Small workshops that build battery packs from 18650 cells weld nickel strip by hand, one cell and one side at a time. The work is slow, the weld force varies with the operator, and a heavy, live pack has to be turned over halfway. They need a floor-standing automatic battery spot welder that welds both sides of a pack in one loading. A maker will sell it from a catalogue, about 100 a year. It must roll through a workshop opening and run from the supplies a small shop has.

Each type of pack comes in its own fixture, which the user makes to the machine's drawing. Packs are live, at up to 60 V DC. If power or air fails, nothing may fall and the pack must stay held.

| Need | Target or limit |
|---|---|
| Largest pack | 20 x 12 cells at 20 mm pitch; cells 65 mm long |
| Height in fixture | 100 to 280 mm |
| Pack with fixture | 20 kg |
| Time, 240 cells, both sides | at most 4 min |
| Duty | 10 such packs a day, 250 days a year |
| Force at each electrode | adjustable, 20 to 30 N; no weld without contact |
| Weld position | within 0.5 mm |
| Loading height | 750 to 950 mm |
| Size without mains lead | at most 1,100 wide, 1,750 deep, 1,900 mm high |
| Mass | at most 450 kg, rolled by hand |
| Electricity | single-phase 220 V, 50 Hz, 63 A socket |
| Electrical protection | IP20 |
| Air | 0.4 MPa |
| Guarding | no reach to moving parts from any side while running |
| Stop | cuts drive and weld power |
| Catalogue price | at most EUR 16,000 |

**Design reasoning**

## What the pack asks for

The largest pack has cell centres spread over 380 x 220 mm. Four minutes for 240 cells is 1 s a cell. For one hit I estimate:

- 0.13 s to index 20 mm at 5 m/s²
- 0.2 s for a 20 mm stroke out and back at 200 mm/s
- 0.3 s for valves, settling and the weld pulse

That makes about 0.63 s.

| Layout | Result at the limits |
|---|---|
| Pack on edge, one head, pack turned | 480 hits x 0.63 s = 302 s; too slow |
| Pack flat, heads above and below | the support covers the lower cells |
| **Pack on edge, a head on each side** | 240 x 0.63 s = 151 s; both faces free |

The third layout also sets the two weld forces against each other.

Something must then move along the pack. Moving both columns takes two long axes and two lifts, four motors in all, and drags the weld leads along. Moving the pack takes one feed and two lifts. The price limit favours three motors, and closed-loop steppers over servos.

## Fitting it through the opening

The lifts stand 175 mm either side of the centre. Each needs a 220 mm wide weld transformer close by. Outside the lift's cable chain, whose deck bracket ends 311 mm from the centre, the machine would grow to 2 x (311 + 220) + 80 for posts + 80 for handles = 1,222 mm. Behind the columns the transformers fit a 900 mm frame, 980 mm over the handles.

The deck is 12 mm aluminium, so columns and transformers screw straight into it. It weighs 0.9 x 1.5 x 0.012 x 2,700 = 44 kg. In steel of that thickness it would be 127 kg and take the 400 kg machine to 483 kg.

With a pack aboard, the four castors carry 420 / 4 = 105 kg each on average. On an uneven floor the machine can stand on two diagonally opposite castors, with about 420 / 2 = 210 kg on each, 60 kg too much for castors rated at 150 kg. All four are therefore rated at 300 kg, with wheels 45 mm wide, which leaves 90 kg for an off-centre mass.

## Three axes from one section

Feed and lifts share one covered module: a 16 mm ball screw of 20 mm lead, two size 15 rails, four blocks and a NEMA 23 motor with a brake. Travel is 500 mm for the feed and 350 mm for each lift. A machine uses 2.0 m of body section, or 200 m a year, which justifies an extrusion die. Milling the trough from solid bar would cut away about 70 % of it.

| Axis | Needed at 5 m/s² | Available |
|---|---|---|
| Feed | 37 kg x 5 = 185 N (20 load, 8 carrier, 9 screw and rotor; last two estimated) | 1.0 N·m x 2π / 0.02 x 0.9 = 283 N up to 400 mm/s |
| Lift | 8 x 14.8 + 9 x 5 = 163 N (masses estimated) | 283 N |

A 20 mm index peaks at √(5 x 0.02) = 0.32 m/s, inside that range. The 2 N·m brake holds 2 x 2π / 0.02 = 628 N against about 80 N of hanging head.

The column is a 12 mm plate with two gussets. The plate alone bends about 0.01 mm sideways under 74 N at the top of the lift. Twist is still to be measured.

## Keeping a tall, live pack upright

The pack stands on a 90 mm wide laminate plate, because it is live. An aluminium beam, 50 x 18 mm, carries the plate. Ahead of the saddle it holds 103 N of load over 209 mm and sags 0.07 mm.

If one head lands first, 60 N at the top row, 244 mm up, tips the pack with 14.6 N·m. Weight and clamp resist with (196 + 110) x 0.045 = 13.8 N·m, which is too little. The back stop therefore has a 30 mm slot for a tongue on the fixture. Two 8 mm holes in the plate take the fixture's pins and the feed's push.

An air cylinder of 20 mm bore clamps from above with 110 N at 0.35 MPa. Its slide is set by hand on the mast for work 75 to 320 mm high. A valve with a detent and a check valve keeps it shut without power or air.

## Equal force on a softening strip

A motorised stroke would control force, but needs two more drives. An air cylinder with a spring behind each needle does it for less. Each needle has its own shaft and gives way by up to 8 mm; a 65 mm cell pushes it back 5.5 mm. The spring gives about 2.4 N/mm, so 10 mm of compression makes 24 N. A screwed adjuster covers about 18 to 37 N.

The cylinder pushes with 264 mm² x 0.35 MPa = 92 N, above the 74 N of two needles at full setting. It sits 36 mm from the needles' plane; the two slide blocks, 40 mm apart, each take 74 x 36 / 40 = 67 N of their 2.84 kN.

The two shafts of a head are at different potentials, so they run in a laminate block. A proximity sensor at each shaft sees 4.5 mm of push-back, and a head fires only with both on.

## Pieces and how they are made

At 100 a year nothing earns a mould.

| Pieces | Material | Process and what it asks |
|---|---|---|
| Frame, mast | aluminium 6063-T6 | slotted profile sawn square, drilled, tapped |
| Module bodies, covers, carriages | aluminium 6063-T6 | extruded; stock left on rail and block seats for milling |
| Columns, carrier, head plates, bearing plates | aluminium 6061-T6 | milled, most in two clampings |
| Deck, control plate | aluminium 6061-T6 | laser-cut, drilled, tapped |
| Panels, front doors, shelf | steel DC01 | laser-cut; trays folded with relieved corners |
| Side doors, rear pane | PC | routed |
| Pack plate, guide blocks | phenolic laminate | milled |
| Needle holders | brass C360 | milled |
| Shafts, collars, adjusters | stainless steel 303 | turned; shafts ground |
| Sleeves | phosphor bronze | turned, reamed |

Bought: screws, rails, motors, cylinders, needles, castors, touchscreen, control gear, weld controllers and transformers.

## Leads, air and stopping

Two 50 mm² leads run from each transformer to its head. Clips on the head plate take their drag off the needles. Lift lines run in chains of 55 mm bend radius, the clamp's lines in one of 100 mm.

The stop button and the switches of all eight hood doors drop two contactors. These cut the drivers' 48 V and the weld controllers' mains. The brakes close and the heads draw back.

## Building and servicing it

1. Base frame, floor, castors, wired control plate, deck and mat.
2. The feed module, built on the bench and dowelled to the deck.
3. Each column with its lift, then its head and transformer.
4. Pack carrier and clamp, hood, panels, controllers and doors.

Needles change with one locking screw. Each lift cover has two closed oil holes near its top. A lift's motor is reached by removing the front side panel.

## Check against the brief

| Target | Verdict |
|---|---|
| 20 x 12 cells | met: heads can weld over 440 x 320 mm; the fixture overhangs the 398 mm of plate by a few millimetres in front |
| Height in fixture | met: 75 to 320 mm |
| 20 kg | met: 196 N at the plate's front end bends the beam with 196 x 209 / 2,700 = 15 MPa, of some 240 at yield |
| 4 min a pack | to be tested; estimate 2.5 min |
| Duty, 600,000 hits a year | to be tested: needle and sleeve wear, flexing of the leads, heat in leads and transformers |
| 20 to 30 N | springs met by calculation: 18 to 37 N; the push of the lead loops between clip and needle is to be measured |
| No weld without contact | met by the sensor interlock |
| 0.5 mm | to be tested |
| Loading height | met: 860 mm |
| Size | met: 980 x 1,582 x 1,707 mm over handles, hinges, regulator and screw heads |
| Mass, rolling | mass met: 400 kg of 450, which leaves 50 kg for the front guard and loading rest; castor load met: an uneven floor can put about 210 kg on castors rated at 300 kg; rolling by hand to be tested, on an uneven floor too |
| 220 V, 63 A socket | 63 A plug and 40 A main breaker met; the weld pulses' peak current has to be worked out against the breakers' trip curves |
| IP20 | met at the mains terminals, which are finger-safe or covered |
| Air, 0.4 MPa | met: regulated to 0.35 MPa |
| Guarding | **missed**: the front work opening, where a full pack juts out, has no guard. No machine may ship without one that encloses the pack's front end, is switched like the hood doors and stays locked until all motion, the clamp's too, has ended. The side doors need such locks too: a hand at 1.6 m/s crosses the 80 mm from door to piston rod in 0.05 s, but a head draws back in 20 / 200 = 0.1 s |
| Stop | met: two contactors in series cut the drivers' 48 V and the weld controllers' mains |
| Nothing falls, pack held | brakes met; clamp leakage to be tested |
| Price | not costed, which must be done before release; three steppers, air strokes and mould-free parts serve it |

Other trade-offs:

- The sensors see travel, not force, so their threshold shifts with the adjuster. Set to 20 N, a head can fire at 20 - 1 x 2.4 = 17.6 N; the sensors must be moved to switch nearer 5.5 mm.
- The front doors have no locks, so anyone can reach the control gear; each must get a key lock.
- A full pack's middle sits about 300 mm behind the front edge, a long reach with 20 kg. The machine must come with a removable, insulating loading rest that holds the fixture upright as it slides in, its pins clear of the plate, and then lowers them into their holes.

The model doesn't have the front guard, the side and front doors' locks or the loading rest yet. For the guard, the enclosure ahead of the hood, its lock and the check that all motion has ended still have to be worked out; for the rest, how it fixes to the machine and how it lowers 20 kg without tipping.

design.py (build123d, millimetres) builds the pieces and their assembly, and ends with product, the parts list, where each made piece names the folder of its shop programs. Its other words: bodies: what moves as one, the first standing still; joins: how the copies of a body hold; joints: a tree, each at 0 in the pose drawn; stops: copies that meet at the end of a range; couples: gears, screws, belts and cables; springs: their two ends; cables: drawn only; order: each copy with the way it comes from, and how far; show: about six seconds of the product at work; carries: the load of its use; yearly: how many are made in a year; spec: the ratings, loads, sizes and flows of such a product; drives: what moves each axis; tools: tool points with their payload. Part 1 of 5:

FILE: design.py
"""Automatic double-sided spot welder for 18650 battery packs.

The pack stands on edge on a plate that travels along y. On each side a twin-needle head climbs a column (z) and strokes inward by air (x).
"""
import functools
import math
from collections import namedtuple

from build123d import *


# Metric threads: pitch, clearance hole, cap head, counterbore, button head, hexagon across flats, nut height
Thread = namedtuple("Thread", "pitch clear cap sink button flats nut")
METRIC = {3: Thread(0.5, 3.4, 5.5, 6.5, 5.7, 5.5, 2.4), 4: Thread(0.7, 4.5, 7, 8, 7.6, 7, 3.2), 5: Thread(0.8, 5.5, 8.5, 9.5, 9.5, 8, 4.7),
          6: Thread(1, 6.6, 10, 11, 10.5, 10, 5.2), 8: Thread(1.25, 9, 13, 14.5, 14, 13, 6.8)}
SUNK_HEAD = 2.24  # ISO 10642 head, in thread diameters
DRILL_POINT = 118
LEAD_IN = 0.4
DEBURR = 0.3  # chamfer on the cut edges of deck, floor, roof and rear panel that a hand meets
DOWEL, DOWEL_LENGTH, DOWEL_SEAT = 6, 18, 5.97  # the seat grips an m6 pin by 0.02 to 0.04
PEG, PEG_LENGTH, PEG_SEAT, PEG_IN = 4, 12, 3.97, 7  # the small dowels
DIAMOND_PLAY = 0.03  # the second pin of each pair is a diamond, which forgives 0.1 of error in their pitch

# Slotted profile 40 x 40, slot 8
PROFILE, PROFILE_CORNER, PROFILE_CORE = 40, 3, 6.8
HALF = PROFILE / 2
SLOT, SLOT_LIP, SLOT_ROOM, SLOT_SIDE, SLOT_DEPTH = 8.2, 4.5, 20.5, 7.4, 12.2
VOID, VOID_AT = 5, 15
CORE_THREAD, KEY_HOLE, BOLT_WELL, BOLT_SINK = 24, 6.5, 20, 10.5
HAMMER_WIDE = 7.8

# Cabinet and hood
WIDTH, DEPTH = 900, 1500
CASTOR_HIGH, CASTOR_IN, CASTOR_HOLES, CASTOR_TOP, CASTOR_TRAIL, CASTOR_SWIVEL, WHEEL = 100, 65, 60, 4, 28, -35, 75
CASTOR_PLATE, CASTOR_PLATE_T = 115, 10
CASTOR_PLATE_SCREWS = [(HALF, 70), (70, HALF)]
BASE_Z = CASTOR_HIGH + CASTOR_PLATE_T
OPENING, TOP_OPENING = 540, 340
BASE_POST = OPENING + 2 * PROFILE
BASE_MID, BASE_TOP = BASE_Z + BASE_POST / 2, BASE_Z + BASE_POST
DECK_T, DECK_SINK, MAT_T, MAT_DEPTH = 12, 0.5, 2, 600
DECK_Z = BASE_TOP + DECK_T
HOOD_FRONT = 190
HOOD_POST = OPENING + TOP_OPENING + 2 * PROFILE
HOOD_MID, HOOD_TOP = (HOOD_FRONT + DEPTH) / 2, DECK_Z + HOOD_POST
SHELF_Z = DECK_Z + OPENING + PROFILE
POST_X = WIDTH / 2 - HALF
CROSS_RAIL, BASE_RAIL, HOOD_RAIL = WIDTH - 2 * PROFILE, DEPTH - 2 * PROFILE, DEPTH - HOOD_FRONT - 2 * PROFILE
TIERS = [(DECK_Z + OPENING / 2, OPENING), (SHELF_Z + TOP_OPENING / 2, TOP_OPENING)]  # middle and height of the hood's openings
DECK_BEARERS, SHELF_BEARERS = (420, 900, 1200), (340, 490)  # the upper weld leads rise behind the shelf's rear bearer
HOOD_BOLTS = (HOOD_FRONT + HALF, HOOD_MID)
DECK_SCREWS = [(s * POST_X, y) for s in (-1, 1) for y in (100, 540, 1040, 1380)] + [(x, y) for x in (-130, 130) for y in (HALF, *DECK_BEARERS, DEPTH - HALF)]
BRACKET, BRACKET_WIDE, BRACKET_T, BRACKET_HOLE = 38, 28, 5, 24
CAP_T = 4

# Sheet work
SHEET, BEND_R, RELIEF = 1.5, 1.5, 1
PANEL_FLANGE, DOOR_FLANGE, PANEL_GAP, DOOR_GAP, PANEL_SCREW_IN = 30, 12, 1, 3, 90
PANEL_HEAD, PANEL_PIN, PANEL_PIN_LONG = 3, 7.1, 10  # a tray stands on the rail below, and its two pins reach across this gap into the slot above
PANEL_REACH = 310  # the front side panel's second screw lies this near the doors
SIDE_PANELS = {"Front side panel": (PROFILE, HOOD_MID), "Rear side panel": (HOOD_MID, DEPTH - PROFILE)}
SHEET_INSET = 8
SHEET_SCREWS = (-0.36, 0, 0.36)  # along the floor and the roof, as parts of their length
SHELF_FROM, SHELF_TO, SHELF_T, SHELF_SCREW_X = HOOD_FRONT + PROFILE + 1, 600, 3, 100  # ends short of the lifts, whose covers draw out upward
PANE_T, PANE_LAP, PANE_SCREW_Z = 5, 32, (-400, 0, 400)
REAR_SCREWS = [(s * POST_X, z) for s in (-1, 1) for z in (-220, 0, 220)]

# Doors
FRONT_OPENING, SIDE_OPENING = (CROSS_RAIL - PROFILE) / 2, (HOOD_RAIL - PROFILE) / 2
DOOR_AJAR = 2.5
LEAF, LEAF_LONG, LEAF_T, HINGE_HOLES, HINGE_PIN = 30, 46, 5, 26, 5
FRONT_HINGE_IN, SIDE_HINGE_IN = 85, 70
HANDLE_SPAN, HANDLE_OUT, HANDLE_ROD, HANDLE_BEND, HANDLE_IN, HANDLE_THREAD = 96, 36, 8, 12, 50, 10
PULL_WIDE, PULL_HIGH, PULL_CUT, PULL_IN = 42, 112, (34, 100), 48
MAGNET_UP, CATCH_BACK, STRIKE_T, STRIKE_HOLES = 14, 9, 4, 26

# Fascia and weld units
FASCIA, MULLION_X, FASCIA_SCREW_X = 300, 170, 90
SCREEN, SCREEN_CUT, SCREEN_GLASS, SCREEN_UP = (271, 213), (260, 202), (218, 132), 30
SCREEN_CLIP_X, CLIP_SCREW = 50, (0, 6, -16)
BUTTON_HOLE, BUTTON_PITCH, BUTTON_UP, SELECTOR_X, SELECTOR_UP, CONTACT_DEPTH = 22.3, 60, -140, 90, -100, 52
STOP_COLLAR = 36
WELDER, WELDER_X, WELDER_Y, WELDER_FOOT, BEZEL_T = (184, 310, 420), 300, HOOD_FRONT + 15, 12, 14
WELDER_FEET = [(x, z) for x in (-48, 48) for z in (-38, -370)]
WELDER_NUTS, WELDER_SCREW_UP = [(x, 1 - WELDER[1] / 2, z) for x, z in WELDER_FEET[::3]], 110
WELDER_EARTH = (0, -50, -WELDER[2])
DISPLAY, DISPLAY_UP, KEY, KEY_PITCH, KEYS_UP, ROCKER, ROCKER_AT = (72, 46), 80, 14, 20, 14, (15, 21), (57, -68)
TRANSFORMER, TRANSFORMER_X, TRANSFORMER_Y, TRANSFORMER_FOOT = (220, 294, 380), 305, 990, 10
TRANSFORMER_BOLTS = [(x, y) for x in (-85, 85) for y in (-14, TRANSFORMER[2] + 14)]
TRANSFORMER_SCREWS = [(x, 0, 185) for x in (-74, -47)]
TRANSFORMER_EARTH = (340, 75)  # along and up either side
OUTPUT_X, OUTPUT_Y, OUTPUT_UP, PRIMARY_Y = 20, -18, 70, 310
SOCKETS_X, SOCKETS_UP, SOCKET_LONG = (-60, -15, 30), -110, 16  # the weld controller's mains, trigger and output
LAMP_X, LAMP_FROM, LAMP_TO, LAMP_TUBE, LAMP_BATTEN = 155, 305, 520, 24, 16  # the lamps end ahead of the rising heads
DUCT_WIDE, DUCT_HIGH, DUCT_LONG, DUCT_WALL, DUCT_SCREWS = 40, 28, 530, 1.5, 400

# Linear module: x across, y from the end plate toward the motor, z up from its underside
Y_TRAVEL, Z_TRAVEL, HOME = 500, 350, 10  # each axis stands HOME off the end of its travel
MODULE_WIDE, MODULE_FLOOR, MODULE_WALL, MODULE_HIGH, SHOULDER = 136, 8, 8, 46, 2
MODULE_RIBS = (21, 27, 33)
SEAT_STOCK, SEAT_CORNER, SEAT_RUN = 0.5, 10, 34  # the rails' seat is milled that far past the bearing support's face
GREASE_PORT = 16  # faces the ball nut's nipple at mid travel
MODULE_SIDE = MODULE_WIDE / 2
END_SCREWS = [(s * (MODULE_SIDE - MODULE_WALL / 2), 39) for s in (-1, 1)] + [(s * 58, 5.5) for s in (-1, 1)]
END_DOWELS = [(s * 50, 5) for s in (-1, 1)]
MOUNT_X, MOUNT_Y, MODULE_DOWELS = 18, {Y_TRAVEL: (60, 260, 440, 680), Z_TRAVEL: (60, 260, 440)}, (100, 400)
END_PLATE_T, MOTOR_PLATE_T, END_SHOULDER, END_HIGH, CROWN = 16, 12, 56, 80, 26
COVER_HALF, COVER_TOP, COVER_EDGE, COVER_WALL, COVER_PORT = 53, 78, 66, 2.5, (20, 73)
COVER_SCREWS = [(s * 28, 54, COVER_TOP) for s in (-1, 1)]  # they close the oil holes at the head of each lift
RAIL_X, RAIL, RAIL_PITCH, RAIL_SINK, RAIL_START = 38, 15, 60, 5.3, 2  # size 15 profile rail
BLOCK_WIDE, BLOCK_HIGH, BLOCK_HOLES, BLOCK_Y, BLOCK_EDGE = 34, 28, 26, 32, 5
CARRIAGE_LONG, CARRIAGE_HALF, CARRIAGE_TOP, WING_Z, EAR, EAR_TOP, EAR_HOLES, EAR_DOWEL = 126, 58.5, 58, 48, 12, 82, (-50, -18, 50), -34
EAR_X, CARRIAGE_SEAT = MODULE_SIDE - EAR / 2, MODULE_FLOOR + BLOCK_HIGH
BLOCK_SCREWS = [(sx * RAIL_X + a * BLOCK_HOLES / 2, sy * BLOCK_Y + b * BLOCK_HOLES / 2) for sx in (-1, 1) for sy in (-1, 1) for a in (-1, 1) for b in (-1, 1)]
BLOCK_SINK = 10
SCREW_D, SCREW_LEAD, SCREW_Z = 16, 20, 34
NUT_D, NUT_LONG, NUT_FLANGE, NUT_FLANGE_T, NUT_FLATS, NUT_CIRCLE, HOUSING_Z = 28, 45, 48, 10, 40, 38, 14  # DIN 69051 nut with four of its six holes
NUT_SCREWS = [(NUT_CIRCLE / 2 * math.cos(math.radians(a)), NUT_CIRCLE / 2 * math.sin(math.radians(a))) for a in (45, 135, 225, 315)]
NIPPLE_AT = (-NUT_FLATS / 2, NUT_FLANGE_T / 2, 0)
FLOATING, FIXED, BEARING_WIDE = (10, 26), (12, 28), 8  # bearings 6000 and 7001: bore and outside
SUPPORT_T, SUPPORT_HALF, SUPPORT_TOP, SUPPORT_SCREW_X, SUPPORT_DOWEL_X, SUPPORT_SINK, BEARING_CLEAR = 22, 44, 58, 24, 37, 7, 23
RETAINER, RETAINER_T, RETAINER_HOLES, NIP = 40, 4, 27, 0.2  # the fixed bearings stand NIP proud, so that the retainer clamps them
LOCK_NUT, DRIVE_END, DRIVE_LONG = 14, 10, 15
COUPLING_D, HUB, SPIDER, COUPLING_FROM, DRIVE_ROOM = 25, 12, 10, 39, 70
MOTOR, MOTOR_LONG, MOTOR_HOLES, MOTOR_PILOT, MOTOR_SHAFT, MOTOR_SHAFT_LONG, MOTOR_FLANGE = 56.4, 76, 47.14, 38.1, 8, 21, 5  # NEMA 23
BRAKE_LONG, ENCODER_LONG, SHAFT_FLAT, PLUG_HIGH = 38, 22, 0.5, 10
BUFFER_AT, BUFFER_D, END_BUFFER, MOTOR_BUFFER = (36, 47), 20, 20, 25  # a pair stops the loaded feed in 7.5; the ball nut's screws leave it 10
OVERRUN, LIMIT_TRIP = 15, 2  # from the travel's end to the buffer, and to where the flag trips the limit sensor
CARRIAGE_FIRST = END_BUFFER + OVERRUN + CARRIAGE_LONG / 2
MODULE_ROOM = END_BUFFER + MOTOR_BUFFER + 2 * OVERRUN + CARRIAGE_LONG  # from end plate to bearing support, less the travel
SENSOR_Z, SENSOR_HOLES, SENSOR_SLOT = 14, 19, 7.5
FLAG_T, FLAG_WIDE, FLAG_TOP, FLAG_STEP, FLAG_FOOT, FLAG_SCREW_Z, FLAG_HOLES = 1, 30, 76, 48, 18, 66, 16
Y_ORIGIN = 266
Y_CARRIAGE, Z_CARRIAGE = CARRIAGE_FIRST + HOME, CARRIAGE_FIRST + Z_TRAVEL - HOME
LIMIT_OUT, HOME_IN = LIMIT_TRIP + FLAG_WIDE / 2, HOME + FLAG_WIDE / 2
SENSORS = {Y_TRAVEL: (-LIMIT_OUT, HOME_IN, Y_TRAVEL + LIMIT_OUT), Z_TRAVEL: (-LIMIT_OUT, Z_TRAVEL - HOME_IN, Z_TRAVEL + LIMIT_OUT)}  # limit, home, limit

# Columns: x across, y behind the module's underside, z up from the deck
COLUMN_X, COLUMN_Y, Z_ORIGIN = 175, 698, 1232
COLUMN_T, COLUMN_HIGH, FOOT_LONG, FOOT_T, GUSSET_FOOT, GUSSET_TOP = 12, 465, 130, 15, 110, 24
GUSSET_X = MODULE_SIDE - COLUMN_T / 2
GUSSET_SCREWS, GUSSET_FOOT_SCREWS, COLUMN_FOOT_X, FOOT_SINK = (50, 230, 410), (25, 85), 30, 7
FOOT_BOLT_X, FOOT_BOLT_Y = 35, (40, 110)
FOOT_SET_BACK = 1  # the lift's body runs down past the foot and lies on the column plate alone

# Pack carrier and clamp, along y as it stands
SADDLE_LONG, SADDLE_T, SADDLE_SCREWS = 116, 8, (14, 40)
SADDLE_DOWELS, PLATE_DOWEL_Y = [(0, -50), (0, 50)], (200, 550)
BEAM_WIDE, BEAM_T, BEAM_FROM, BEAM_SINK = 50, 18, 125, 8.5
PLATE_WIDE, PLATE_T, PLATE_FROM, PLATE_TO, PLATE_SINK = 90, 10, 107, 627, 5.5
PLATE_SCREW_X, PLATE_SCREW_Y = 16, (145, 260, 460)
FIXTURE_PIN, FIXTURE_MOUTH, FIXTURE_PIN_Y = 8, 14, (170, 430)  # each type of pack has its own fixture, whose two pins centre it and take the feed's push
STOP_Y, STOP_WIDE, STOP_T, STOP_HIGH, STOP_SLOT, STOP_SLOT_FROM, STOP_FLARE = 505, 80, 15, 230, 30, 55, (9, 25)
STOP_LEAD, STOP_LEAD_ANGLE = 5, 30  # the slot's front edges lead the fixture's tongue in
STOP_FOOT_X, STOP_HOLES, PROBE_X, PROBE_UP = 15, [(32, 50), (32, 140)], -16, 30
MAST_Y, MAST_HIGH, MAST_WASHER, MAST_WASHER_T, BRIDGE_T, BRIDGE_SINK = 600, 290, 30, 1.5, 15, 6
BRIDGE_WIDE = STOP_WIDE / 2 - HALF
BRIDGE_X = HALF + BRIDGE_WIDE / 2
CLAMP_DOWN, CLAMP_UP = 130, 90  # the slide is set along the mast for work 75 to 320 high
SLIDER_FROM, SLIDER_T, SLIDER_LEG, SLIDER_CORNER, SLIDER_PITCH, SLIDER_NUT, SLIDER_TIE_Y = 445, 18, 20, 12, 40, 60, 535
CHEEK_FROM, CHEEK_STEP, CHEEK_TO, CHEEK_HIGH, CHEEK_T, CHEEK_SCREW_Y = 400, 435, 470, 38, 13, 458
CLAMP_Y, CLAMP_BODY, CLAMP_STROKE, CLAMP_PLATE_T, CLAMP_GAP, CLAMP_RODS = 392, (36, 83, 62), 25, 10, 6, 54
CLAMP_SCREWS, CLAMP_PORTS = [(16, 8), (16, 28)], [(-14, 12), (-14, 54)]  # along and up from the middle of the cylinder's underside
CLAMP_ELBOWS = [(0, 5, -2), (0, 2, -1)]
PAD_FROM, PAD_TO, PAD_T, PAD_SCREW_Y, PAD_SINK = 330, 500, 12, 14, 7
SADDLE_Z = DECK_Z + EAR_TOP
PLATE_Z = SADDLE_Z + SADDLE_T + BEAM_T + PLATE_T
BRIDGE_Z = PLATE_Z + STOP_HIGH
CLAMP_Z = BRIDGE_Z + PAD_T + CLAMP_PLATE_T + CLAMP_GAP
CHEEK_Z = CLAMP_Z + (CLAMP_SCREWS[0][1] + CLAMP_SCREWS[1][1]) / 2
SLIDER_NUT_Z = PLATE_Z + MAST_HIGH - CLAMP_UP - SLIDER_NUT / 2  # the nut stops under the mast's washer
SLIDER_SCREWS = [SLIDER_NUT_Z + k * SLIDER_PITCH / 2 for k in (1, -1)]

# Weld head: x outward from the machine's middle, z from the needles' middle
NEEDLE_Z, STROKE, FOLLOW, ON_CELL = 864, 20, 8, 5.5  # a 65 mm cell with its strips pushes each needle back by ON_CELL
HEAD_PLATE_X, HEAD_PLATE_Z, HEAD_PLATE_T, HEAD_SINK = (103, 312), (-61, 40), 12, 6.5
HEAD_Y = COLUMN_Y - EAR_TOP - HEAD_PLATE_T
HEAD_SCREWS = [(COLUMN_X + s * EAR_X, Z_ORIGIN - Z_CARRIAGE - v - NEEDLE_Z) for s in (-1, 1) for v in EAR_HOLES[:2]]
HEAD_DOWELS = [(COLUMN_X + s * EAR_X, Z_ORIGIN - Z_CARRIAGE - EAR_DOWEL - NEEDLE_Z) for s in (-1, 1)]
SLIDE_RAIL_X, SLIDE_RAIL, SLIDE_WIDE, SLIDE_PITCH, SLIDE_HIGH, SLIDE_BLOCKS, SLIDE_HOLES = 175, 100, 12, 25, 13, (165, 205), (15, 20)  # miniature 12 rail
SLIDE_RAIL_SCREWS = [SLIDE_RAIL_X + (k - 1.5) * SLIDE_PITCH for k in range(4)]
SLIDE_SCREWS = [(x + a * SLIDE_HOLES[0] / 2, b * SLIDE_HOLES[1] / 2) for x in SLIDE_BLOCKS for a in (-1, 1) for b in (-1, 1)]
FENCE_PINS, FENCE_PROUD = [(x, -(SLIDE_WIDE + PEG) / 2) for x in SLIDE_RAIL_SCREWS[::3]], 2.5  # the rail lies against two pins
RAM_FROM, RAM_TO, RAM_HIGH, RAM_T, RAM_SINK = 140, 219, 40, 28, 11
JOINT_D, JOINT_THREAD = 16, 10  # the floating joint between ram and piston rod
GUIDE_FROM, GUIDE_TO, GUIDE_HIGH, GUIDE_T, GUIDE_SCREWS, GUIDE_SINK = 116, 241, 65, 32, (148, 205), 11
GUIDE_MID = (GUIDE_FROM + GUIDE_TO) / 2
NEEDLE_Y = HEAD_Y - SLIDE_HIGH - RAM_T - GUIDE_T / 2
FORCE_FROM, FORCE_LONG, FORCE_SIDE, FORCE_Y, FORCE_SCREWS = 186, 40, 8, 8, (201, 221)  # its face, 5 from its end, sees the stop screw's steel head once the needle is back by 4.5, at 22 N
HOOD_T, HOOD_SCREWS, HOOD_WINDOW, HOOD_WINDOW_AT = 1, [2 * GUIDE_MID - x for x in FORCE_SCREWS], (26, 5), (43, 7)  # the head's cover, which fits either way round
HOOD_NOTCH = (36, 20)  # clears the stop screws
HOOD_PAINT = 0.1  # room for the powder coat under each flange
HOOD_HIGH = GUIDE_HIGH + 2 * (HOOD_PAINT + HOOD_T)
SHAFT_Z, SHAFT_D, SHAFT_PLAY, SHAFT_FROM, SHAFT_LONG, COLLAR_X, COLLAR_D, COLLAR_LONG = 16, 8, 0.04, 90, 106, 180, 12, 10
SLEEVE_D, SLEEVE_LONG, SLEEVE_FLANGE, SLEEVE_FLANGE_T, GLUE_PLAY = 12, COLLAR_X - GUIDE_FROM, 14, 2, 0.05
PIN_D, PIN_LONG, PIN_SINK, PIN_HEAD, PIN_SLOT_WIDE = 4, 18, 2, (7, 3), 4.1  # the stop screw's ground shoulder
PIN_X = COLLAR_X + COLLAR_LONG / 2
PIN_SLOT = (PIN_X - 1, PIN_X + FOLLOW - (PIN_SLOT_WIDE - PIN_D) / 2)  # its outer end stops the needle
SPRING_OD, SPRING_WIRE, SPRING_COILS, SPRING_FITTED, SPRING_FREE = 11, 1.2, 9, 32, 36.5
ADJUSTER_D, ADJUSTER_PITCH, ADJUSTER_THREAD, ADJUSTER_TAP, KNOB_D, KNOB_LONG, ADJUSTER_RELIEF = 16, 1.5, 30, 26, 20, 23, (13.6, 3.15)
ADJUSTER_LEAD, KNOB_EDGE = 1.2, 1
HOLDER_NOSE, HOLDER_SHOULDER, HOLDER_TO, HOLDER_T, HOLDER_Z, HOLDER_SCREW_X = 62, 74, 106, 20, (1, 10, 28), 98
LUG_X, LUG_ANGLE, LUG_T, LUG_LONG, LUG_TUBE, LUG_WASHER_T = 78, 50, 2.6, 37, 12.4, 2
NEEDLE_D, NEEDLE_TIP, NEEDLE_TAPER, NEEDLE_OUT, NEEDLE_IN, NEEDLE_UP, NEEDLE_LEAN, NEEDLE_LOCK = 3, 1.5, 4, 15, 18, 4, 8, 7
CYLINDER_X, CYLINDER_LONG, CYLINDER_SIDE, CYLINDER_HOLES, CYLINDER_OUT, CYLINDER_PORTS, STEM_TO = 253, 52, 34, 24, 21, (8, 44), 365
MOUNT_T, MOUNT_HIGH, MOUNT_OUT, MOUNT_SCREW_Z, MOUNT_DOWEL_Z = 10, 48, 40, 5.8, 19
LEAD_D, LEAD_X, CLIP_WALL, CLIP_LEGS, CLIP_REACH = 14, 266, 2.3, 1.8, 14  # 50 mm2, in a P-clip on each edge of the head plate
LOOP_OUT, LOOP_AHEAD, LOOP_RISE = 104, 90, 18  # a lead's corners from its lug and its clip: the loop's slack keeps its bends at about four diameters over the whole stroke
ELBOW_HIGH, ELBOW_REACH, HOSE = 17, 18, 4
HEAD_ELBOWS = (50, 0)  # degrees outward from straight ahead
CHAIN_X, CHAIN_D, CHAIN_OUT, CHAIN_BEND, CHAIN_TOP, CHAIN_SCREWS, CHAIN_END = 292, 18, 20, 55, 1076, 28, 24
CHAIN_DOWN = 40  # the head's end lies that far under the needles, which leaves a moving leg of 185 for 370 of lift
CHAIN_Y = HEAD_Y + HEAD_PLATE_T + CHAIN_OUT + 2 * CHAIN_BEND
# The feed's chain runs behind the right column, from an arm on the mast to the deck
TRAIL_X, TRAIL_BEND, TRAIL_FIXED, TRAIL_LOOP, TRAIL_OUT, TRAIL_SCREWS, TONGUE, TONGUE_T = 82, 100, 1020, 1110, 54, [(0, -20), (0, -34)], 42, 2
CHAIN_BOX = CHAIN_D + 2
TRAIL_Z = DECK_Z + 2 * TRAIL_BEND
ARM_T, ARM_ROOT, ARM_SCREWS, ARM_EDGE, ARM_DEEP, ARM_FALL = 3, 12, (28, 54), 8, 16, 28

# Control plate in the cabinet: x across and y up from its middle
CONTROL, CONTROL_T, CONTROL_SCREW_X = (740, 604), 6, 300
CONTROL_Y = DECK_BEARERS[0] - HALF - CONTROL_T
DIN_AT, DIN_LONG, DIN_SCREWS = (-160, 190), 380, 360
BREAKERS_X, CONTACTORS_X, POLE_PITCH, RELAY_X, TERMINALS_X = (-305, -268, -231, -194), (-140, -93), 11, -57, -13
FILTER_AT, FILTER = (110, 190), (50, 85, 40)
LOGIC_AT, LOGIC = (270, 190), (159, 97, 30)
POWER_AT, POWER = (-225, -10), (225, 124, 41)
DRIVERS_AT, DRIVER = [(x, -10) for x in (-60, 0, 60)], (34, 118, 76)
UNIT_EAR, UNIT_EAR_T = 12, 2
BOARD_AT, BOARD, BOARD_T, BOARD_UP = (235, -10), (200, 120), 1.6, 10
BOARD_HOLES = [(x, y) for x in (-95, 0, 95) for y in (-55, 55)]
BOARD_PLUGS = {**{name: (x, 46) for name, x in {"left lift": -78, "left head": -58, "feed": -36, "carrier": -15, "right head": 16, "right lift": 40, "fascia": 72}.items()},
               **{name: (x, -46) for name, x in {"valves": -83, "left lift driver": -61, "feed driver": -39, "right lift driver": -17, "left welder": 14, "right welder": 31, "lamps": 47,
                                                 "safety": 61, "screen": 78}.items()}, "supply": (-88, -10)}
VALVES_AT, VALVE_PITCH, VALVE_PLUG, MANIFOLD = (-230, -190), 22, 68, (96, 60, 22)
EARTHS = {"supply": ((-352, 10), 90), "deck": ((180, 280), 0), "frame": ((352, -200), 0), "hood": ((352, 10), 90),
          "left front door": ((-352, -250), -90), "right front door": ((352, -250), -90)}  # screw and its lug's way
REAR_EARTH_AT, DECK_EARTH_AT, FRAME_EARTH_Y = (230, 120), (225, 310), 260
SHELF_EARTHS = {"hood": ((150, 560), 90), "hood frame": ((-170, 560), 90), "left welder": ((-190, 560), 90), "right welder": ((190, 560), 90)}
HOOD_EARTH_Y, TRANSFORMER_STUD = 720, (138, TRANSFORMER_Y + TRANSFORMER_EARTH[0])
EARTH_LUG_T, EARTH_LUG_LONG, EARTH_LUG_TUBE, TOOTHED_T = 2.3, 18, 5.5, 0.6  # lugs and washers over their teeth, which cut through paint and anodising and are not drawn
LOOM_ROW, LOOM_X, LOOM_UP, RING, RING_WALL, RINGS_X = 96, 392, 36, (44, 12, 66), 3, (-325, -165, 30, 330)
LOOM_Z = BASE_TOP - PROFILE - LOOM_UP
# Rear panel, seen from behind from its middle
FAN, FAN_T, FAN_HOLES, FANS_AT = 120, 25, 105, [(-90, 150), (90, 150)]
GRILLE_SLOT, GRILLE_PITCH, INLET_AT = 5, 10, [(-90, -150), (90, -150)]
GRILLE_ROWS = [(k * GRILLE_PITCH, round(2 * math.sqrt((FAN / 2 - 4) ** 2 - (k * GRILLE_PITCH) ** 2))) for k in range(-5, 6)]  # height and length of each slot
ISOLATOR_AT, GLAND_AT, REGULATOR_AT, REGULATOR_HOLES, AIR_HOLE_AT = (300, 150), (300, -150), (-300, 20), 28, (-200, 20)
CORD_D, CORD_OUT, PLUG_D, PLUG_X = 16, 100, 96, -120
# Cable bushes in the deck
BUSH_HOLE, BUSH_BORE = 32, 29
GROMMET_LIP = 2
DUCT_X = WIDTH / 2 - PROFILE - BUSH_HOLE / 2
LEFT_BUSH, RIGHT_BUSH, REAR_BUSH = (-255, 860), (100, 945), (0, 1280)
DECK_BUSHES = [(s * (DUCT_X - GROMMET_LIP - 0.5), HOOD_MID) for s in (-1, 1)] + [LEFT_BUSH, RIGHT_BUSH, REAR_BUSH]
SADDLE_CLIP_Z, SADDLE_CLIP_T = 1065, 4  # holds the clamp's lines on the mast

UP, DOWN, RIGHT, LEFT, BACK, FRONT = (0, 0, 1), (0, 0, -1), (1, 0, 0), (-1, 0, 0), (0, 1, 0), (0, -1, 0)
CUT = Mode.SUBTRACT


# ---------------------------------------------------------------- features

Bore = namedtuple("Bore", "kind at way d depth through size")
HOLES = []  # the hole table of the pieces modelled so far


def grid(a, b):
    """The corners of a rectangle a by b about the origin."""
    return [(i * a / 2, j * b / 2) for i in (-1, 1) for j in (-1, 1)]


def block(x, y, z, mode=Mode.ADD):
    """A box; each size is (from, to), or a length about the origin."""
    spans = [sorted(s) if isinstance(s, tuple) else (-s / 2, s / 2) for s in (x, y, z)]
    with Locations(tuple(sum(s) / 2 for s in spans)):
        Box(*(b - a for a, b in spans), mode=mode)


def boss(d, start, way, length, mode=Mode.ADD, end=None):
    """A cylinder from start, or a cone if it ends at another diameter."""
    foot = (Align.CENTER, Align.CENTER, Align.MIN)
    with Locations(Plane(start, z_dir=way).location):
        if end is None:
            Cylinder(d / 2, length, align=foot, mode=mode)
        else:
            Cone(d / 2, end / 2, length, align=foot, mode=mode)


def pad(a, b, radius, z, centre=(0, 0), mode=Mode.ADD):
    """A rectangle with round corners, extruded between two heights."""
    with BuildSketch(Plane.XY.offset(z[0])) as outline:
        with Locations(centre):
            RectangleRounded(a, b, radius)
    extrude(outline.sketch, z[1] - z[0], mode=mode)


def hexagon(flats, z, mode=Mode.ADD):
    with BuildSketch(Plane.XY.offset(z[0])) as outline:
        RegularPolygon(flats / 2, 6, major_radius=False)
    extrude(outline.sketch, z[1] - z[0], mode=mode)


def break_edges(plate, *ways):
    """Chamfers all edges of a flat piece's faces that look those ways."""
    chamfer([edge for way in ways for edge in plate.faces().sort_by(Axis((0, 0, 0), way))[-1].edges()], DEBURR)


def point_length(d, angle=DRILL_POINT):
    return d / 2 / math.tan(math.radians(angle / 2))


def drilled(d, start, way, depth):
    boss(d, start, way, depth, CUT)
    boss(d, Vector(start) + Vector(way) * depth, way, point_length(d), CUT, end=0)


def holes(points, way, d, depth, pointed=False):
    for p in points:
        if pointed:
            drilled(d, p, way, depth)
        else:
            boss(d, p, way, depth, CUT)
        HOLES.append(Bore("plain", Vector(p), Vector(way), d, depth, True, 0))


def tapped(points, way, d, depth, through=False, pitch=None):
    """Threads; a blind one is drilled three pitches deeper."""
    pitch = pitch or METRIC[d].pitch
    for p in points:
        boss(d, p, way, depth, CUT)
        if not through:
            drilled(round(d - pitch, 1), p, way, depth + 3 * pitch)
        HOLES.append(Bore("tapped", Vector(p), Vector(way), d, depth, through, pitch))


def reamed(points, way, d, depth, through=True):
    """H7 holes."""
    for p in points:
        if through:
            boss(d, p, way, depth, CUT)
        else:
            drilled(d, p, way, depth)
        HOLES.append(Bore("reamed", Vector(p), Vector(way), d, depth, through, 0))


def peg_seats(points, way, through=0):
    """Press seats for small dowels: blind, or through that much."""
    reamed(points, way, PEG_SEAT, through or PEG_IN + 1, bool(through))


def peg_holes(points, way, through=0):
    reamed(points, way, PEG, through or PEG_LENGTH - PEG_IN + 1, bool(through))


def funnels(points, way, mouth):
    """A wide lead-in on holes that are there."""
    for p in points:
        boss(mouth, p, way, mouth / 2, CUT, end=0)
        HOLES.append(Bore("funnel", Vector(p), Vector(way), mouth, mouth / 2, False, mouth))


def counterbored(points, way, m, depth, sink):
    for p in points:
        boss(METRIC[m].clear, p, way, depth, CUT)
        boss(METRIC[m].sink, p, way, sink, CUT)
        HOLES.append(Bore("counterbored", Vector(p), Vector(way), METRIC[m].clear, depth, True, (METRIC[m].sink, sink)))


def countersunk(points, way, m, depth, sink=0):
    mouth = SUNK_HEAD * m + 2 * sink
    for p in points:
        boss(METRIC[m].clear, p, way, depth, CUT)
        boss(mouth, p, way, mouth / 2, CUT, end=0)
        HOLES.append(Bore("countersunk", Vector(p), Vector(way), METRIC[m].clear, depth, True, mouth))


def recess(p, way, d, depth, through=False, fit=False):
    """A milled round pocket; with fit it is a bored H7 seat with a lead-in."""
    boss(d, p, way, depth, CUT)
    if fit:
        boss(d + 2 * LEAD_IN, p, way, LEAD_IN, CUT, end=d)
    HOLES.append(Bore("seat" if fit else "recess", Vector(p), Vector(way), d, depth, through, 0))


def channel(plane, across, high, long, t=SHEET, r=BEND_R):
    """Sheet folded to a U, with its outer face on z = 0."""
    with BuildSketch(plane) as section:
        with BuildLine():
            FilletPolyline((t / 2 - across / 2, high), (t / 2 - across / 2, t / 2), (across / 2 - t / 2, t / 2), (across / 2 - t / 2, high), radius=r + t / 2)
        trace(line_width=t)
    extrude(section.sketch, long / 2, both=True)


def tray(a, b, high):
    """A panel with four flanges and relieved corners."""
    corner = 2 * (SHEET + BEND_R + RELIEF)
    channel(Plane.XZ, a, high, b - corner)
    channel(Plane.YZ, b, high, a - corner)


# ---------------------------------------------------------------- frame

@functools.cache
def profile_section():
    floor = SLOT_ROOM / 2 - (SLOT_DEPTH - SLOT_SIDE)
    side = [(floor, HALF - SLOT_DEPTH), (SLOT_ROOM / 2, HALF - SLOT_SIDE), (SLOT_ROOM / 2, HALF - SLOT_LIP), (SLOT / 2, HALF - SLOT_LIP), (SLOT / 2, HALF + 1)]
    with BuildSketch() as section:
        RectangleRounded(PROFILE, PROFILE, PROFILE_CORNER)
        with PolarLocations(0, 4):
            Polygon(*side, *[(-x, y) for x, y in reversed(side)], align=None, mode=CUT)
        with GridLocations(2 * VOID_AT, 2 * VOID_AT, 2, 2):
            Rectangle(VOID, VOID, mode=CUT)
        Circle(PROFILE_CORE / 2, mode=CUT)
    return section.sketch


def member(length, threads=(CORE_THREAD, CORE_THREAD), keys_x=(), keys_y=(), bolts_y=()):
    """A frame member along z with its core tapped M8; the key holes let a hex key reach the screws that lie in its slots."""
    with BuildPart() as bar:
        extrude(profile_section(), length)
        for z, way, depth in zip((0, length), (UP, DOWN), threads):
            tapped([(0, 0, z)], way, 8, depth, through=True)
        holes([(HALF, 0, z) for z in keys_x], LEFT, KEY_HOLE, PROFILE)
        holes([(0, HALF, z) for z in keys_y], FRONT, KEY_HOLE, PROFILE)
        holes([(0, HALF, z) for z in bolts_y], FRONT, BOLT_WELL, BOLT_SINK, pointed=True)
        countersunk([(0, HALF - BOLT_SINK, z) for z in bolts_y], FRONT, 8, PROFILE - BOLT_SINK)
    return bar.part


def make_base_post():
    return member(BASE_POST, (12,), (HALF, BASE_POST - HALF), (HALF, BASE_POST - HALF))


def make_base_front_rail():
    return member(CROSS_RAIL, keys_y=(CROSS_RAIL / 2,))


def make_cross_rail():
    return member(CROSS_RAIL)


def make_bottom_side_rail():
    return member(BASE_RAIL, keys_x=(DECK_BEARERS[0] - PROFILE,))


def make_top_side_rail():
    return member(BASE_RAIL, keys_x=[y - PROFILE for y in DECK_BEARERS], bolts_y=[y - PROFILE for y in HOOD_BOLTS])


def make_mullion():
    return member(OPENING)


def make_short_mullion():
    return member(TOP_OPENING)


def make_hood_post():
    rails = (OPENING + HALF, HOOD_POST - HALF)
    return member(HOOD_POST, (CORE_THREAD,), rails, rails)


def make_hood_front_rail():
    return member(CROSS_RAIL, keys_y=(CROSS_RAIL / 2 - MULLION_X, CROSS_RAIL / 2 + MULLION_X))


def make_shelf_side_rail():
    return member(HOOD_RAIL, keys_x=[y - HOOD_FRONT - PROFILE for y in SHELF_BEARERS], keys_y=(HOOD_RAIL / 2,))


def make_roof_side_rail():
    return member(HOOD_RAIL, keys_y=(HOOD_RAIL / 2,))


def make_castor_plate():
    with BuildPart() as plate:
        pad(CASTOR_PLATE, CASTOR_PLATE, 4, (0, CASTOR_PLATE_T), (CASTOR_PLATE / 2, CASTOR_PLATE / 2))
        countersunk([(HALF, HALF, 0)], UP, 8, CASTOR_PLATE_T)
        countersunk([(x, y, 0) for x, y in CASTOR_PLATE_SCREWS], UP, 6, CASTOR_PLATE_T)
        tapped([(CASTOR_IN + x, CASTOR_IN + y, 0) for x, y in grid(CASTOR_HOLES, CASTOR_HOLES)], UP, 8, CASTOR_PLATE_T, through=True)
    return plate.part


def make_deck():
    with BuildPart() as deck:
        pad(WIDTH, DEPTH, PROFILE_CORNER, (-DECK_T, 0), (0, DEPTH / 2))
        break_edges(deck, UP, DOWN)
        countersunk(DECK_SCREWS, DOWN, 6, DECK_T, DECK_SINK)
        tapped([DECK_EARTH_AT, *[(s * TRANSFORMER_STUD[0], TRANSFORMER_STUD[1]) for s in (-1, 1)]], DOWN, 5, DECK_T, through=True)
        tapped([(TRAIL_X, TRAIL_FIXED + y) for _, y in TRAIL_SCREWS], DOWN, 4, DECK_T, through=True)
        holes(DECK_BUSHES, DOWN, BUSH_HOLE, DECK_T)
        reamed([(0, Y_ORIGIN + y) for y in MODULE_DOWELS], DOWN, DOWEL_SEAT, DECK_T)
        for s in (-1, 1):
            pad(MODULE_WIDE + 8, END_HIGH + 8, 4, (-DECK_T, 0), (s * COLUMN_X, COLUMN_Y - END_HIGH / 2 - 1), CUT)  # the lift's motor hangs in the cabinet
            holes([(s * POST_X, y) for y in HOOD_BOLTS], DOWN, METRIC[8].clear, DECK_T)
            holes([(s * MOUNT_X, Y_ORIGIN + y) for y in MOUNT_Y[Y_TRAVEL]], DOWN, METRIC[6].clear, DECK_T)
            holes([(s * CHAIN_X, CHAIN_Y)], DOWN, CHAIN_D, DECK_T)
            tapped([(s * CHAIN_X + k * CHAIN_SCREWS / 2, CHAIN_Y) for k in (-1, 1)], DOWN, 4, DECK_T, through=True)
            tapped([(s * POST_X, DEPTH - PROFILE - BRACKET_HOLE)], DOWN, 6, DECK_T, through=True)
            tapped([(s * COLUMN_X + k * FOOT_BOLT_X, COLUMN_Y + y) for k in (-1, 1) for y in FOOT_BOLT_Y], DOWN, 8, DECK_T, through=True)
            tapped([(s * TRANSFORMER_X + x, TRANSFORMER_Y + y) for x, y in TRANSFORMER_BOLTS], DOWN, 8, DECK_T, through=True)
            reamed([(s * COLUMN_X, COLUMN_Y + y) for y in FOOT_BOLT_Y], DOWN, DOWEL_SEAT, DECK_T)
    return deck.part


def make_mat():
    with BuildPart() as mat:
        pad(WIDTH, MAT_DEPTH, PROFILE_CORNER, (0, MAT_T), (0, MAT_DEPTH / 2))
        pad(MODULE_WIDE + 2, MAT_DEPTH, 1, (0, MAT_T), (0, Y_ORIGIN - END_PLATE_T - 1 + MAT_DEPTH / 2), CUT)
        for s in (-1, 1):
            pad(2 * PROFILE + 2, PROFILE + 2, PROFILE_CORNER, (0, MAT_T), (s * WIDTH / 2, HOOD_FRONT + HALF), CUT)
    return mat.part


# ---------------------------------------------------------------- panels and doors

def hung_tray(wide, high, pins, screws):
    """Face down about the middle of its own height, its top toward -y."""
    edge = (high - PANEL_HEAD) / 2
    tray(wide - 2 * PANEL_GAP, 2 * edge, PANEL_FLANGE)
    holes([(k * pins, -edge, HALF) for k in (-1, 1)], BACK, PANEL_PIN, SHEET)
    holes([(k * x, edge, HALF) for x in screws for k in (-1, 1)], FRONT, METRIC[5].clear, SHEET)


def side_panel(start, end, *insets):
    half = (end - start) / 2
    with BuildPart() as panel:
        hung_tray(end - start, OPENING, half - PANEL_SCREW_IN, [half - inset for inset in insets])
    return panel.part


def make_front_side_panel():
    return side_panel(*SIDE_PANELS["Front side panel"], PANEL_SCREW_IN, PANEL_REACH)


def make_rear_side_panel():
    return side_panel(*SIDE_PANELS["Rear side panel"], PANEL_SCREW_IN)


def make_rear_panel():
    with BuildPart() as panel:
        pad(CROSS_RAIL + 2 * PANE_LAP, OPENING + 2 * PANE_LAP, 4, (-SHEET, 0))
        with BuildSketch():
            for x, y in FANS_AT + INLET_AT:
                for up, long in GRILLE_ROWS:
                    with Locations((x, y + up)):
                        SlotOverall(long, GRILLE_SLOT)
        extrude(amount=-SHEET, mode=CUT)
        break_edges(panel, UP)
        holes([*REAR_SCREWS, REAR_EARTH_AT], DOWN, METRIC[5].clear, SHEET)
        holes([(x + a, y + b) for x, y in FANS_AT for a, b in grid(FAN_HOLES, FAN_HOLES)], DOWN, METRIC[4].clear, SHEET)
        holes([(REGULATOR_AT[0] + k * REGULATOR_HOLES / 2, REGULATOR_AT[1]) for k in (-1, 1)], DOWN, METRIC[4].clear, SHEET)
        for place, d in ((ISOLATOR_AT, BUTTON_HOLE), (GLAND_AT, 25.2), (AIR_HOLE_AT, 14)):
            holes([place], DOWN, d, SHEET)
    return panel.part


def hinge_heights(opening, inset):
    return (inset - opening / 2, opening / 2 - inset)


def make_front_door():
    edge = FRONT_OPENING / 2
    with BuildPart() as door:
        tray(FRONT_OPENING - 2 * DOOR_GAP, OPENING - 2 * DOOR_GAP, DOOR_FLANGE)
        pad(*PULL_CUT, 1, (0, SHEET), (edge - PULL_IN, 0), CUT)
        holes([(HALF - edge, y + k * HINGE_HOLES / 2) for y in hinge_heights(OPENING, FRONT_HINGE_IN) for k in (-1, 1)], UP, METRIC[5].clear, SHEET)
    return door.part


def clear_door(opening):
    rows = hinge_heights(opening, SIDE_HINGE_IN)
    with BuildPart() as door:
        pad(SIDE_OPENING - 2 * DOOR_GAP, opening - 2 * DOOR_GAP, 2, (-PANE_T, 0), (SIDE_OPENING / 2, 0))
        holes([(HALF, y + k * HINGE_HOLES / 2) for y in rows for k in (-1, 1)], DOWN, METRIC[5].clear, PANE_T)
        holes([(SIDE_OPENING - MAGNET_UP, y + k * STRIKE_HOLES / 2) for y in rows for k in (-1, 1)], DOWN, METRIC[4].clear, PANE_T)
        holes([(SIDE_OPENING - HANDLE_IN, k * HANDLE_SPAN / 2) for k in (-1, 1)], DOWN, METRIC[4].clear, PANE_T)
    return door.part


def make_lower_side_door():
    return clear_door(OPENING)


def make_upper_side_door():
    return clear_door(TOP_OPENING)


def make_rear_pane():
    with BuildPart() as pane:
        pad(CROSS_RAIL + 2 * PANE_LAP, HOOD_POST - 2 * SHEET_INSET, 4, (-PANE_T, 0))
        holes([(s * POST_X, z) for s in (-1, 1) for z in PANE_SCREW_Z], DOWN, 6.5, PANE_T)  # wide for the pane's growth with heat
    return pane.part


def make_bow_handle():
    feet = [(0, k * HANDLE_SPAN / 2, 0) for k in (-1, 1)]
    with BuildPart() as handle:
        with BuildLine(Plane.YZ):
            FilletPolyline((-HANDLE_SPAN / 2, 0), (-HANDLE_SPAN / 2, HANDLE_OUT), (HANDLE_SPAN / 2, HANDLE_OUT), (HANDLE_SPAN / 2, 0), radius=HANDLE_BEND)
        with BuildSketch(Plane(feet[0])):
            Circle(HANDLE_ROD / 2)
        sweep()
        tapped(feet, UP, 4, HANDLE_THREAD)
    return handle.part


def sheet_screws(long):
    return [(s * POST_X, round(k * long)) for s in (-1, 1) for k in SHEET_SCREWS]


def make_floor():
    with BuildPart() as floor:
        pad(WIDTH - 2 * SHEET_INSET, DEPTH - 2 * SHEET_INSET, 2, (0, SHEET))
        for corner in grid(WIDTH, DEPTH):
            pad(2 * CASTOR_PLATE + 4, 2 * CASTOR_PLATE + 4, 5, (0, SHEET), corner, CUT)
        break_edges(floor, DOWN)
        holes(sheet_screws(DEPTH), UP, METRIC[5].clear, SHEET)
    return floor.part


def make_roof():
    with BuildPart() as roof:
        pad(WIDTH - 2 * SHEET_INSET, DEPTH - HOOD_FRONT - 2 * SHEET_INSET, 2, (0, SHEET))
        for corner in grid(WIDTH, DEPTH - HOOD_FRONT):
            pad(2 * PROFILE + 2, 2 * PROFILE + 2, PROFILE_CORNER, (0, SHEET), corner, CUT)
        break_edges(roof, UP)
        holes(sheet_screws(DEPTH - HOOD_FRONT), UP, METRIC[5].clear, SHEET)
    return roof.part


def make_shelf():
    with BuildPart() as shelf:
        pad(CROSS_RAIL - 2 * PANEL_GAP, SHELF_TO - SHELF_FROM, 3, (0, SHELF_T), (0, (SHELF_TO - SHELF_FROM) / 2))
        holes([(s * SHELF_SCREW_X, y - SHELF_FROM) for s in (-1, 1) for y in SHELF_BEARERS], UP, METRIC[5].clear, SHELF_T)
        holes([(s * WELDER_X + x, WELDER_Y - z - SHELF_FROM) for s in (-1, 1) for x, _, z in WELDER_NUTS], UP, METRIC[5].clear, SHELF_T)
        tapped([(x, y - SHELF_FROM) for (x, y), _ in SHELF_EARTHS.values()], UP, 5, SHELF_T, through=True)
    return shelf.part


def make_fascia():
    down = lambda up: -up - PANEL_HEAD / 2
    with BuildPart() as fascia:
        hung_tray(FASCIA, TOP_OPENING, FASCIA_SCREW_X, [FASCIA_SCREW_X])
        pad(*SCREEN_CUT, 1, (0, SHEET), (0, down(SCREEN_UP)), CUT)
        holes([(k * BUTTON_PITCH, down(BUTTON_UP)) for k in range(-2, 3)] + [(s * SELECTOR_X, down(SELECTOR_UP)) for s in (-1, 1)], UP, BUTTON_HOLE, SHEET)  # IEC 60947-5-1, 22 mm
    return fascia.part


def unit_screws(place, size):
    return [(place[0], place[1] + k * (size[1] + UNIT_EAR) / 2) for k in (-1, 1)]


CASED_UNITS = [("Mains filter", FILTER_AT, FILTER), ("Logic supply", LOGIC_AT, LOGIC), ("Drive supply", POWER_AT, POWER), *[("Stepper driver", p, DRIVER) for p in DRIVERS_AT]]
RAIL_SCREWS = [(DIN_AT[0] + k * DIN_SCREWS / 2, DIN_AT[1]) for k in (-1, 1)]
MANIFOLD_SCREWS = [(k * (MANIFOLD[0] / 2 - 7), 18) for k in (-1, 1)]


def make_control_plate():
    with BuildPart() as plate:
        pad(*CONTROL, 5, (-CONTROL_T, 0))
        holes(grid(2 * CONTROL_SCREW_X, BASE_POST - PROFILE), DOWN, METRIC[5].clear, CONTROL_T)
        tapped([p for _, place, size in CASED_UNITS for p in unit_screws(place, size)] + RAIL_SCREWS, DOWN, 4, CONTROL_T, through=True)
        tapped([Vector(VALVES_AT) + p for p in MANIFOLD_SCREWS], DOWN, 4, CONTROL_T, through=True)
        tapped([(x, LOOM_ROW) for x in RINGS_X] + [place for place, _ in EARTHS.values()], DOWN, 5, CONTROL_T, through=True)
        tapped([Vector(BOARD_AT) + p for p in BOARD_HOLES], DOWN, 3, CONTROL_T, through=True)
    return plate.part


def make_controller_board():
    with BuildPart() as board:
        block(*BOARD, (0, BOARD_T))
        holes(BOARD_HOLES, UP, 3.2, BOARD_T)
    return board.part


# ---------------------------------------------------------------- linear modules

def rail_length(travel):
    return travel + MODULE_ROOM - 2 * RAIL_START


def rail_holes(travel):
    count = int((rail_length(travel) - 12) // RAIL_PITCH) + 1
    return [(travel + MODULE_ROOM) / 2 + (k - (count - 1) / 2) * RAIL_PITCH for k in range(count)]


def module_section():
    """The ribbed channel as it comes from the die, with stock on its floor and on the two shoulders that the rails lie against."""
    with BuildSketch() as section:
        Rectangle(MODULE_WIDE, MODULE_HIGH, align=(Align.CENTER, Align.MIN))
        with Locations((0, MODULE_FLOOR + SHOULDER)):
            Rectangle(MODULE_WIDE - 2 * MODULE_WALL, MODULE_HIGH, align=(Align.CENTER, Align.MIN), mode=CUT)
        with Locations((0, MODULE_FLOOR + SEAT_STOCK)):
            Rectangle(2 * (RAIL_X - SEAT_STOCK) + RAIL, MODULE_HIGH, align=(Align.CENTER, Align.MIN), mode=CUT)
        with Locations(*[(s * MODULE_SIDE, z) for s in (-1, 1) for z in MODULE_RIBS]):
            Rectangle(2, 2.5, mode=CUT)
    return section.sketch

def module_body(travel):
    room = travel + MODULE_ROOM
    with BuildPart() as body:
        extrude(Plane.XZ * module_section(), -(room + DRIVE_ROOM))
        pad(2 * RAIL_X + RAIL, 2 * (room + SEAT_RUN), SEAT_CORNER, (MODULE_FLOOR, MODULE_HIGH), mode=CUT)
        for s in (-1, 1):
            tapped([(s * RAIL_X, y, MODULE_FLOOR) for y in rail_holes(travel)], DOWN, 4, MODULE_FLOOR, through=True)
            tapped([(s * MOUNT_X, y, MODULE_FLOOR) for y in MOUNT_Y[travel]] + [(s * SUPPORT_SCREW_X, room + SUPPORT_T / 2, MODULE_FLOOR)], DOWN, 6, MODULE_FLOOR, through=True)
        reamed([(0, y, MODULE_FLOOR) for y in MODULE_DOWELS], DOWN, DOWEL, MODULE_FLOOR)
        peg_seats([(s * SUPPORT_DOWEL_X, room + SUPPORT_T / 2, MODULE_FLOOR) for s in (-1, 1)], DOWN, MODULE_FLOOR)
        for y, way in ((0, BACK), (room + DRIVE_ROOM, FRONT)):
            tapped([(x, y, z) for x, z in END_SCREWS], way, 4, 11)
            peg_seats([(x, y, z) for x, z in END_DOWELS], way)
        holes([(-MODULE_SIDE, CARRIAGE_FIRST + (travel + CARRIAGE_LONG + NUT_FLANGE_T) / 2, SCREW_Z)], RIGHT, GREASE_PORT, MODULE_WALL)
        tapped([(MODULE_SIDE, CARRIAGE_FIRST + y + k * SENSOR_HOLES / 2, SENSOR_Z) for y in SENSORS[travel] for k in (-1, 1)], LEFT, 3, MODULE_WALL, through=True)
    return body.part


def make_feed_body():
    return module_body(Y_TRAVEL)


def make_lift_body():
    return module_body(Z_TRAVEL)


def arch(half, low, shoulder, top):
    """An outline with upright sides, round shoulders and a flat crown."""
    with BuildSketch() as outline:
        with BuildLine():
            Polyline((-half, shoulder), (-half, low), (half, low), (half, shoulder))
            Line((CROWN, top), (-CROWN, top))
            for s in (-1, 1):
                TangentArc((s * CROWN, top), (s * half, shoulder), tangent=(s, 0))
        make_face()
    return outline.sketch


def cover_section():
    with BuildSketch() as section:
        add(arch(COVER_HALF, CARRIAGE_TOP + 3, COVER_EDGE, COVER_TOP))
        add(arch(COVER_HALF - COVER_WALL, CARRIAGE_TOP, COVER_EDGE - 1, COVER_TOP - COVER_WALL), mode=CUT)
        with Locations(*[(s * COVER_PORT[0], COVER_PORT[1]) for s in (-1, 1)]):
            RectangleRounded(8, 8, 2)
            Circle((4 - METRIC[4].pitch) / 2, mode=CUT)
    return section.sketch


def module_cover(travel, oil_holes=()):
    length = travel + MODULE_ROOM + DRIVE_ROOM
    with BuildPart() as cover:
        extrude(Plane.XZ * cover_section(), length, dir=BACK)
        for y, way in ((0, BACK), (length, FRONT)):
            tapped([(s * COVER_PORT[0], y, COVER_PORT[1]) for s in (-1, 1)], way, 4, 11, through=True)
        tapped(oil_holes, DOWN, 4, COVER_WALL + 1, through=True)
    return cover.part


def make_feed_cover():
    return module_cover(Y_TRAVEL)


def make_lift_cover():
    return module_cover(Z_TRAVEL, COVER_SCREWS)


PLATE_HOLES = END_SCREWS + [(s * COVER_PORT[0], COVER_PORT[1]) for s in (-1, 1)]


def make_end_plate():
    with BuildPart() as plate:
        extrude(Plane.XZ * arch(MODULE_SIDE, 0, END_SHOULDER, END_HIGH), END_PLATE_T, dir=FRONT)
        recess((0, 0, SCREW_Z), FRONT, FLOATING[1], BEARING_WIDE + 1, fit=True)  # the bearing floats by 1
        holes([(x, 0, z) for x, z in PLATE_HOLES], FRONT, METRIC[4].clear, END_PLATE_T)
        tapped([(s * BUFFER_AT[0], 0, BUFFER_AT[1]) for s in (-1, 1)], FRONT, 4, 10)
        peg_holes([(x, 0, z) for x, z in END_DOWELS], FRONT)
    return plate.part


def make_motor_plate():
    with BuildPart() as plate:
        extrude(Plane.XZ * arch(MODULE_SIDE, 0, END_SHOULDER, END_HIGH), MOTOR_PLATE_T, dir=FRONT)
        recess((0, 0, SCREW_Z), FRONT, MOTOR_PILOT, MOTOR_PLATE_T, through=True, fit=True)  # NEMA 23 face
        tapped([(x, 0, SCREW_Z + z) for x, z in grid(MOTOR_HOLES, MOTOR_HOLES)], FRONT, 4, MOTOR_PLATE_T, through=True)
        holes([(x, 0, z) for x, z in PLATE_HOLES], FRONT, METRIC[4].clear, MOTOR_PLATE_T)
        peg_holes([(x, 0, z) for x, z in END_DOWELS], FRONT, MOTOR_PLATE_T)
    return plate.part


def make_bearing_support():
    face = SUPPORT_T - NIP
    with BuildPart() as support:
        block(2 * SUPPORT_HALF, (0, face), (MODULE_FLOOR, SUPPORT_TOP))
        recess((0, face, SCREW_Z), FRONT, FIXED[1], 2 * BEARING_WIDE - NIP, fit=True)
        recess((0, SUPPORT_T - 2 * BEARING_WIDE, SCREW_Z), FRONT, BEARING_CLEAR, SUPPORT_T - 2 * BEARING_WIDE, through=True)
        tapped([(x, face, SCREW_Z + z) for x, z in grid(RETAINER_HOLES, RETAINER_HOLES)], FRONT, 4, 10)
        tapped([(s * BUFFER_AT[0], 0, BUFFER_AT[1]) for s in (-1, 1)], BACK, 4, 10)
        counterbored([(s * SUPPORT_SCREW_X, SUPPORT_T / 2, SUPPORT_TOP) for s in (-1, 1)], DOWN, 6, SUPPORT_TOP - MODULE_FLOOR, SUPPORT_SINK)
        peg_holes([(s * SUPPORT_DOWEL_X, SUPPORT_T / 2, MODULE_FLOOR) for s in (-1, 1)], UP)
    return support.part


def make_bearing_retainer():
    with BuildPart() as retainer:
        pad(RETAINER, RETAINER, 3, (0, RETAINER_T))
        holes([(0, 0)], UP, BEARING_CLEAR, RETAINER_T)
        holes(grid(RETAINER_HOLES, RETAINER_HOLES), UP, METRIC[4].clear, RETAINER_T)
    return retainer.part


def carriage_section(stock=0.0):
    """Nut housing, seats for the blocks with a reference edge for one pair, and two ears that rise beside the cover; these come from the die with stock on them."""
    edge = RAIL_X - BLOCK_WIDE / 2 + stock
    side = [(NUT_FLATS / 2, HOUSING_Z), (NUT_FLATS / 2, CARRIAGE_SEAT - stock), (CARRIAGE_HALF, CARRIAGE_SEAT - stock), (CARRIAGE_HALF, WING_Z), (MODULE_SIDE, WING_Z),
            (MODULE_SIDE, EAR_TOP + stock), (MODULE_SIDE - EAR, EAR_TOP + stock), (MODULE_SIDE - EAR, CARRIAGE_TOP)]
    with BuildSketch() as section:
        Polygon(*side, *[(-x, z) for x, z in reversed(side)], align=None)
        Polygon((NUT_FLATS / 2, CARRIAGE_SEAT - 2 * BLOCK_EDGE), (edge, CARRIAGE_SEAT - BLOCK_EDGE * (1 - stock)), (edge, CARRIAGE_SEAT), (NUT_FLATS / 2, CARRIAGE_SEAT), align=None)
        with Locations((0, SCREW_Z)):
            Circle(NUT_D / 2 - 1, mode=CUT)
    return section.sketch


def make_carriage():
    end = CARRIAGE_LONG / 2
    with BuildPart() as carriage:
        extrude(Plane.XZ * carriage_section(), end, both=True)
        recess((0, end, SCREW_Z), FRONT, NUT_D, NUT_LONG + 1, fit=True)
        tapped([(x, end, SCREW_Z + z) for x, z in NUT_SCREWS], FRONT, 5, 12)
        counterbored([(x, y, CARRIAGE_TOP) for x, y in BLOCK_SCREWS], DOWN, 4, CARRIAGE_TOP - CARRIAGE_SEAT, BLOCK_SINK)
        tapped([(s * EAR_X, y, EAR_TOP) for s in (-1, 1) for y in EAR_HOLES], DOWN, 6, 14)
        peg_seats([(s * EAR_X, EAR_DOWEL, EAR_TOP) for s in (-1, 1)], DOWN)
        tapped([(MODULE_SIDE, k * FLAG_HOLES / 2, FLAG_SCREW_Z) for k in (-1, 1)], LEFT, 3, 8)
    return carriage.part
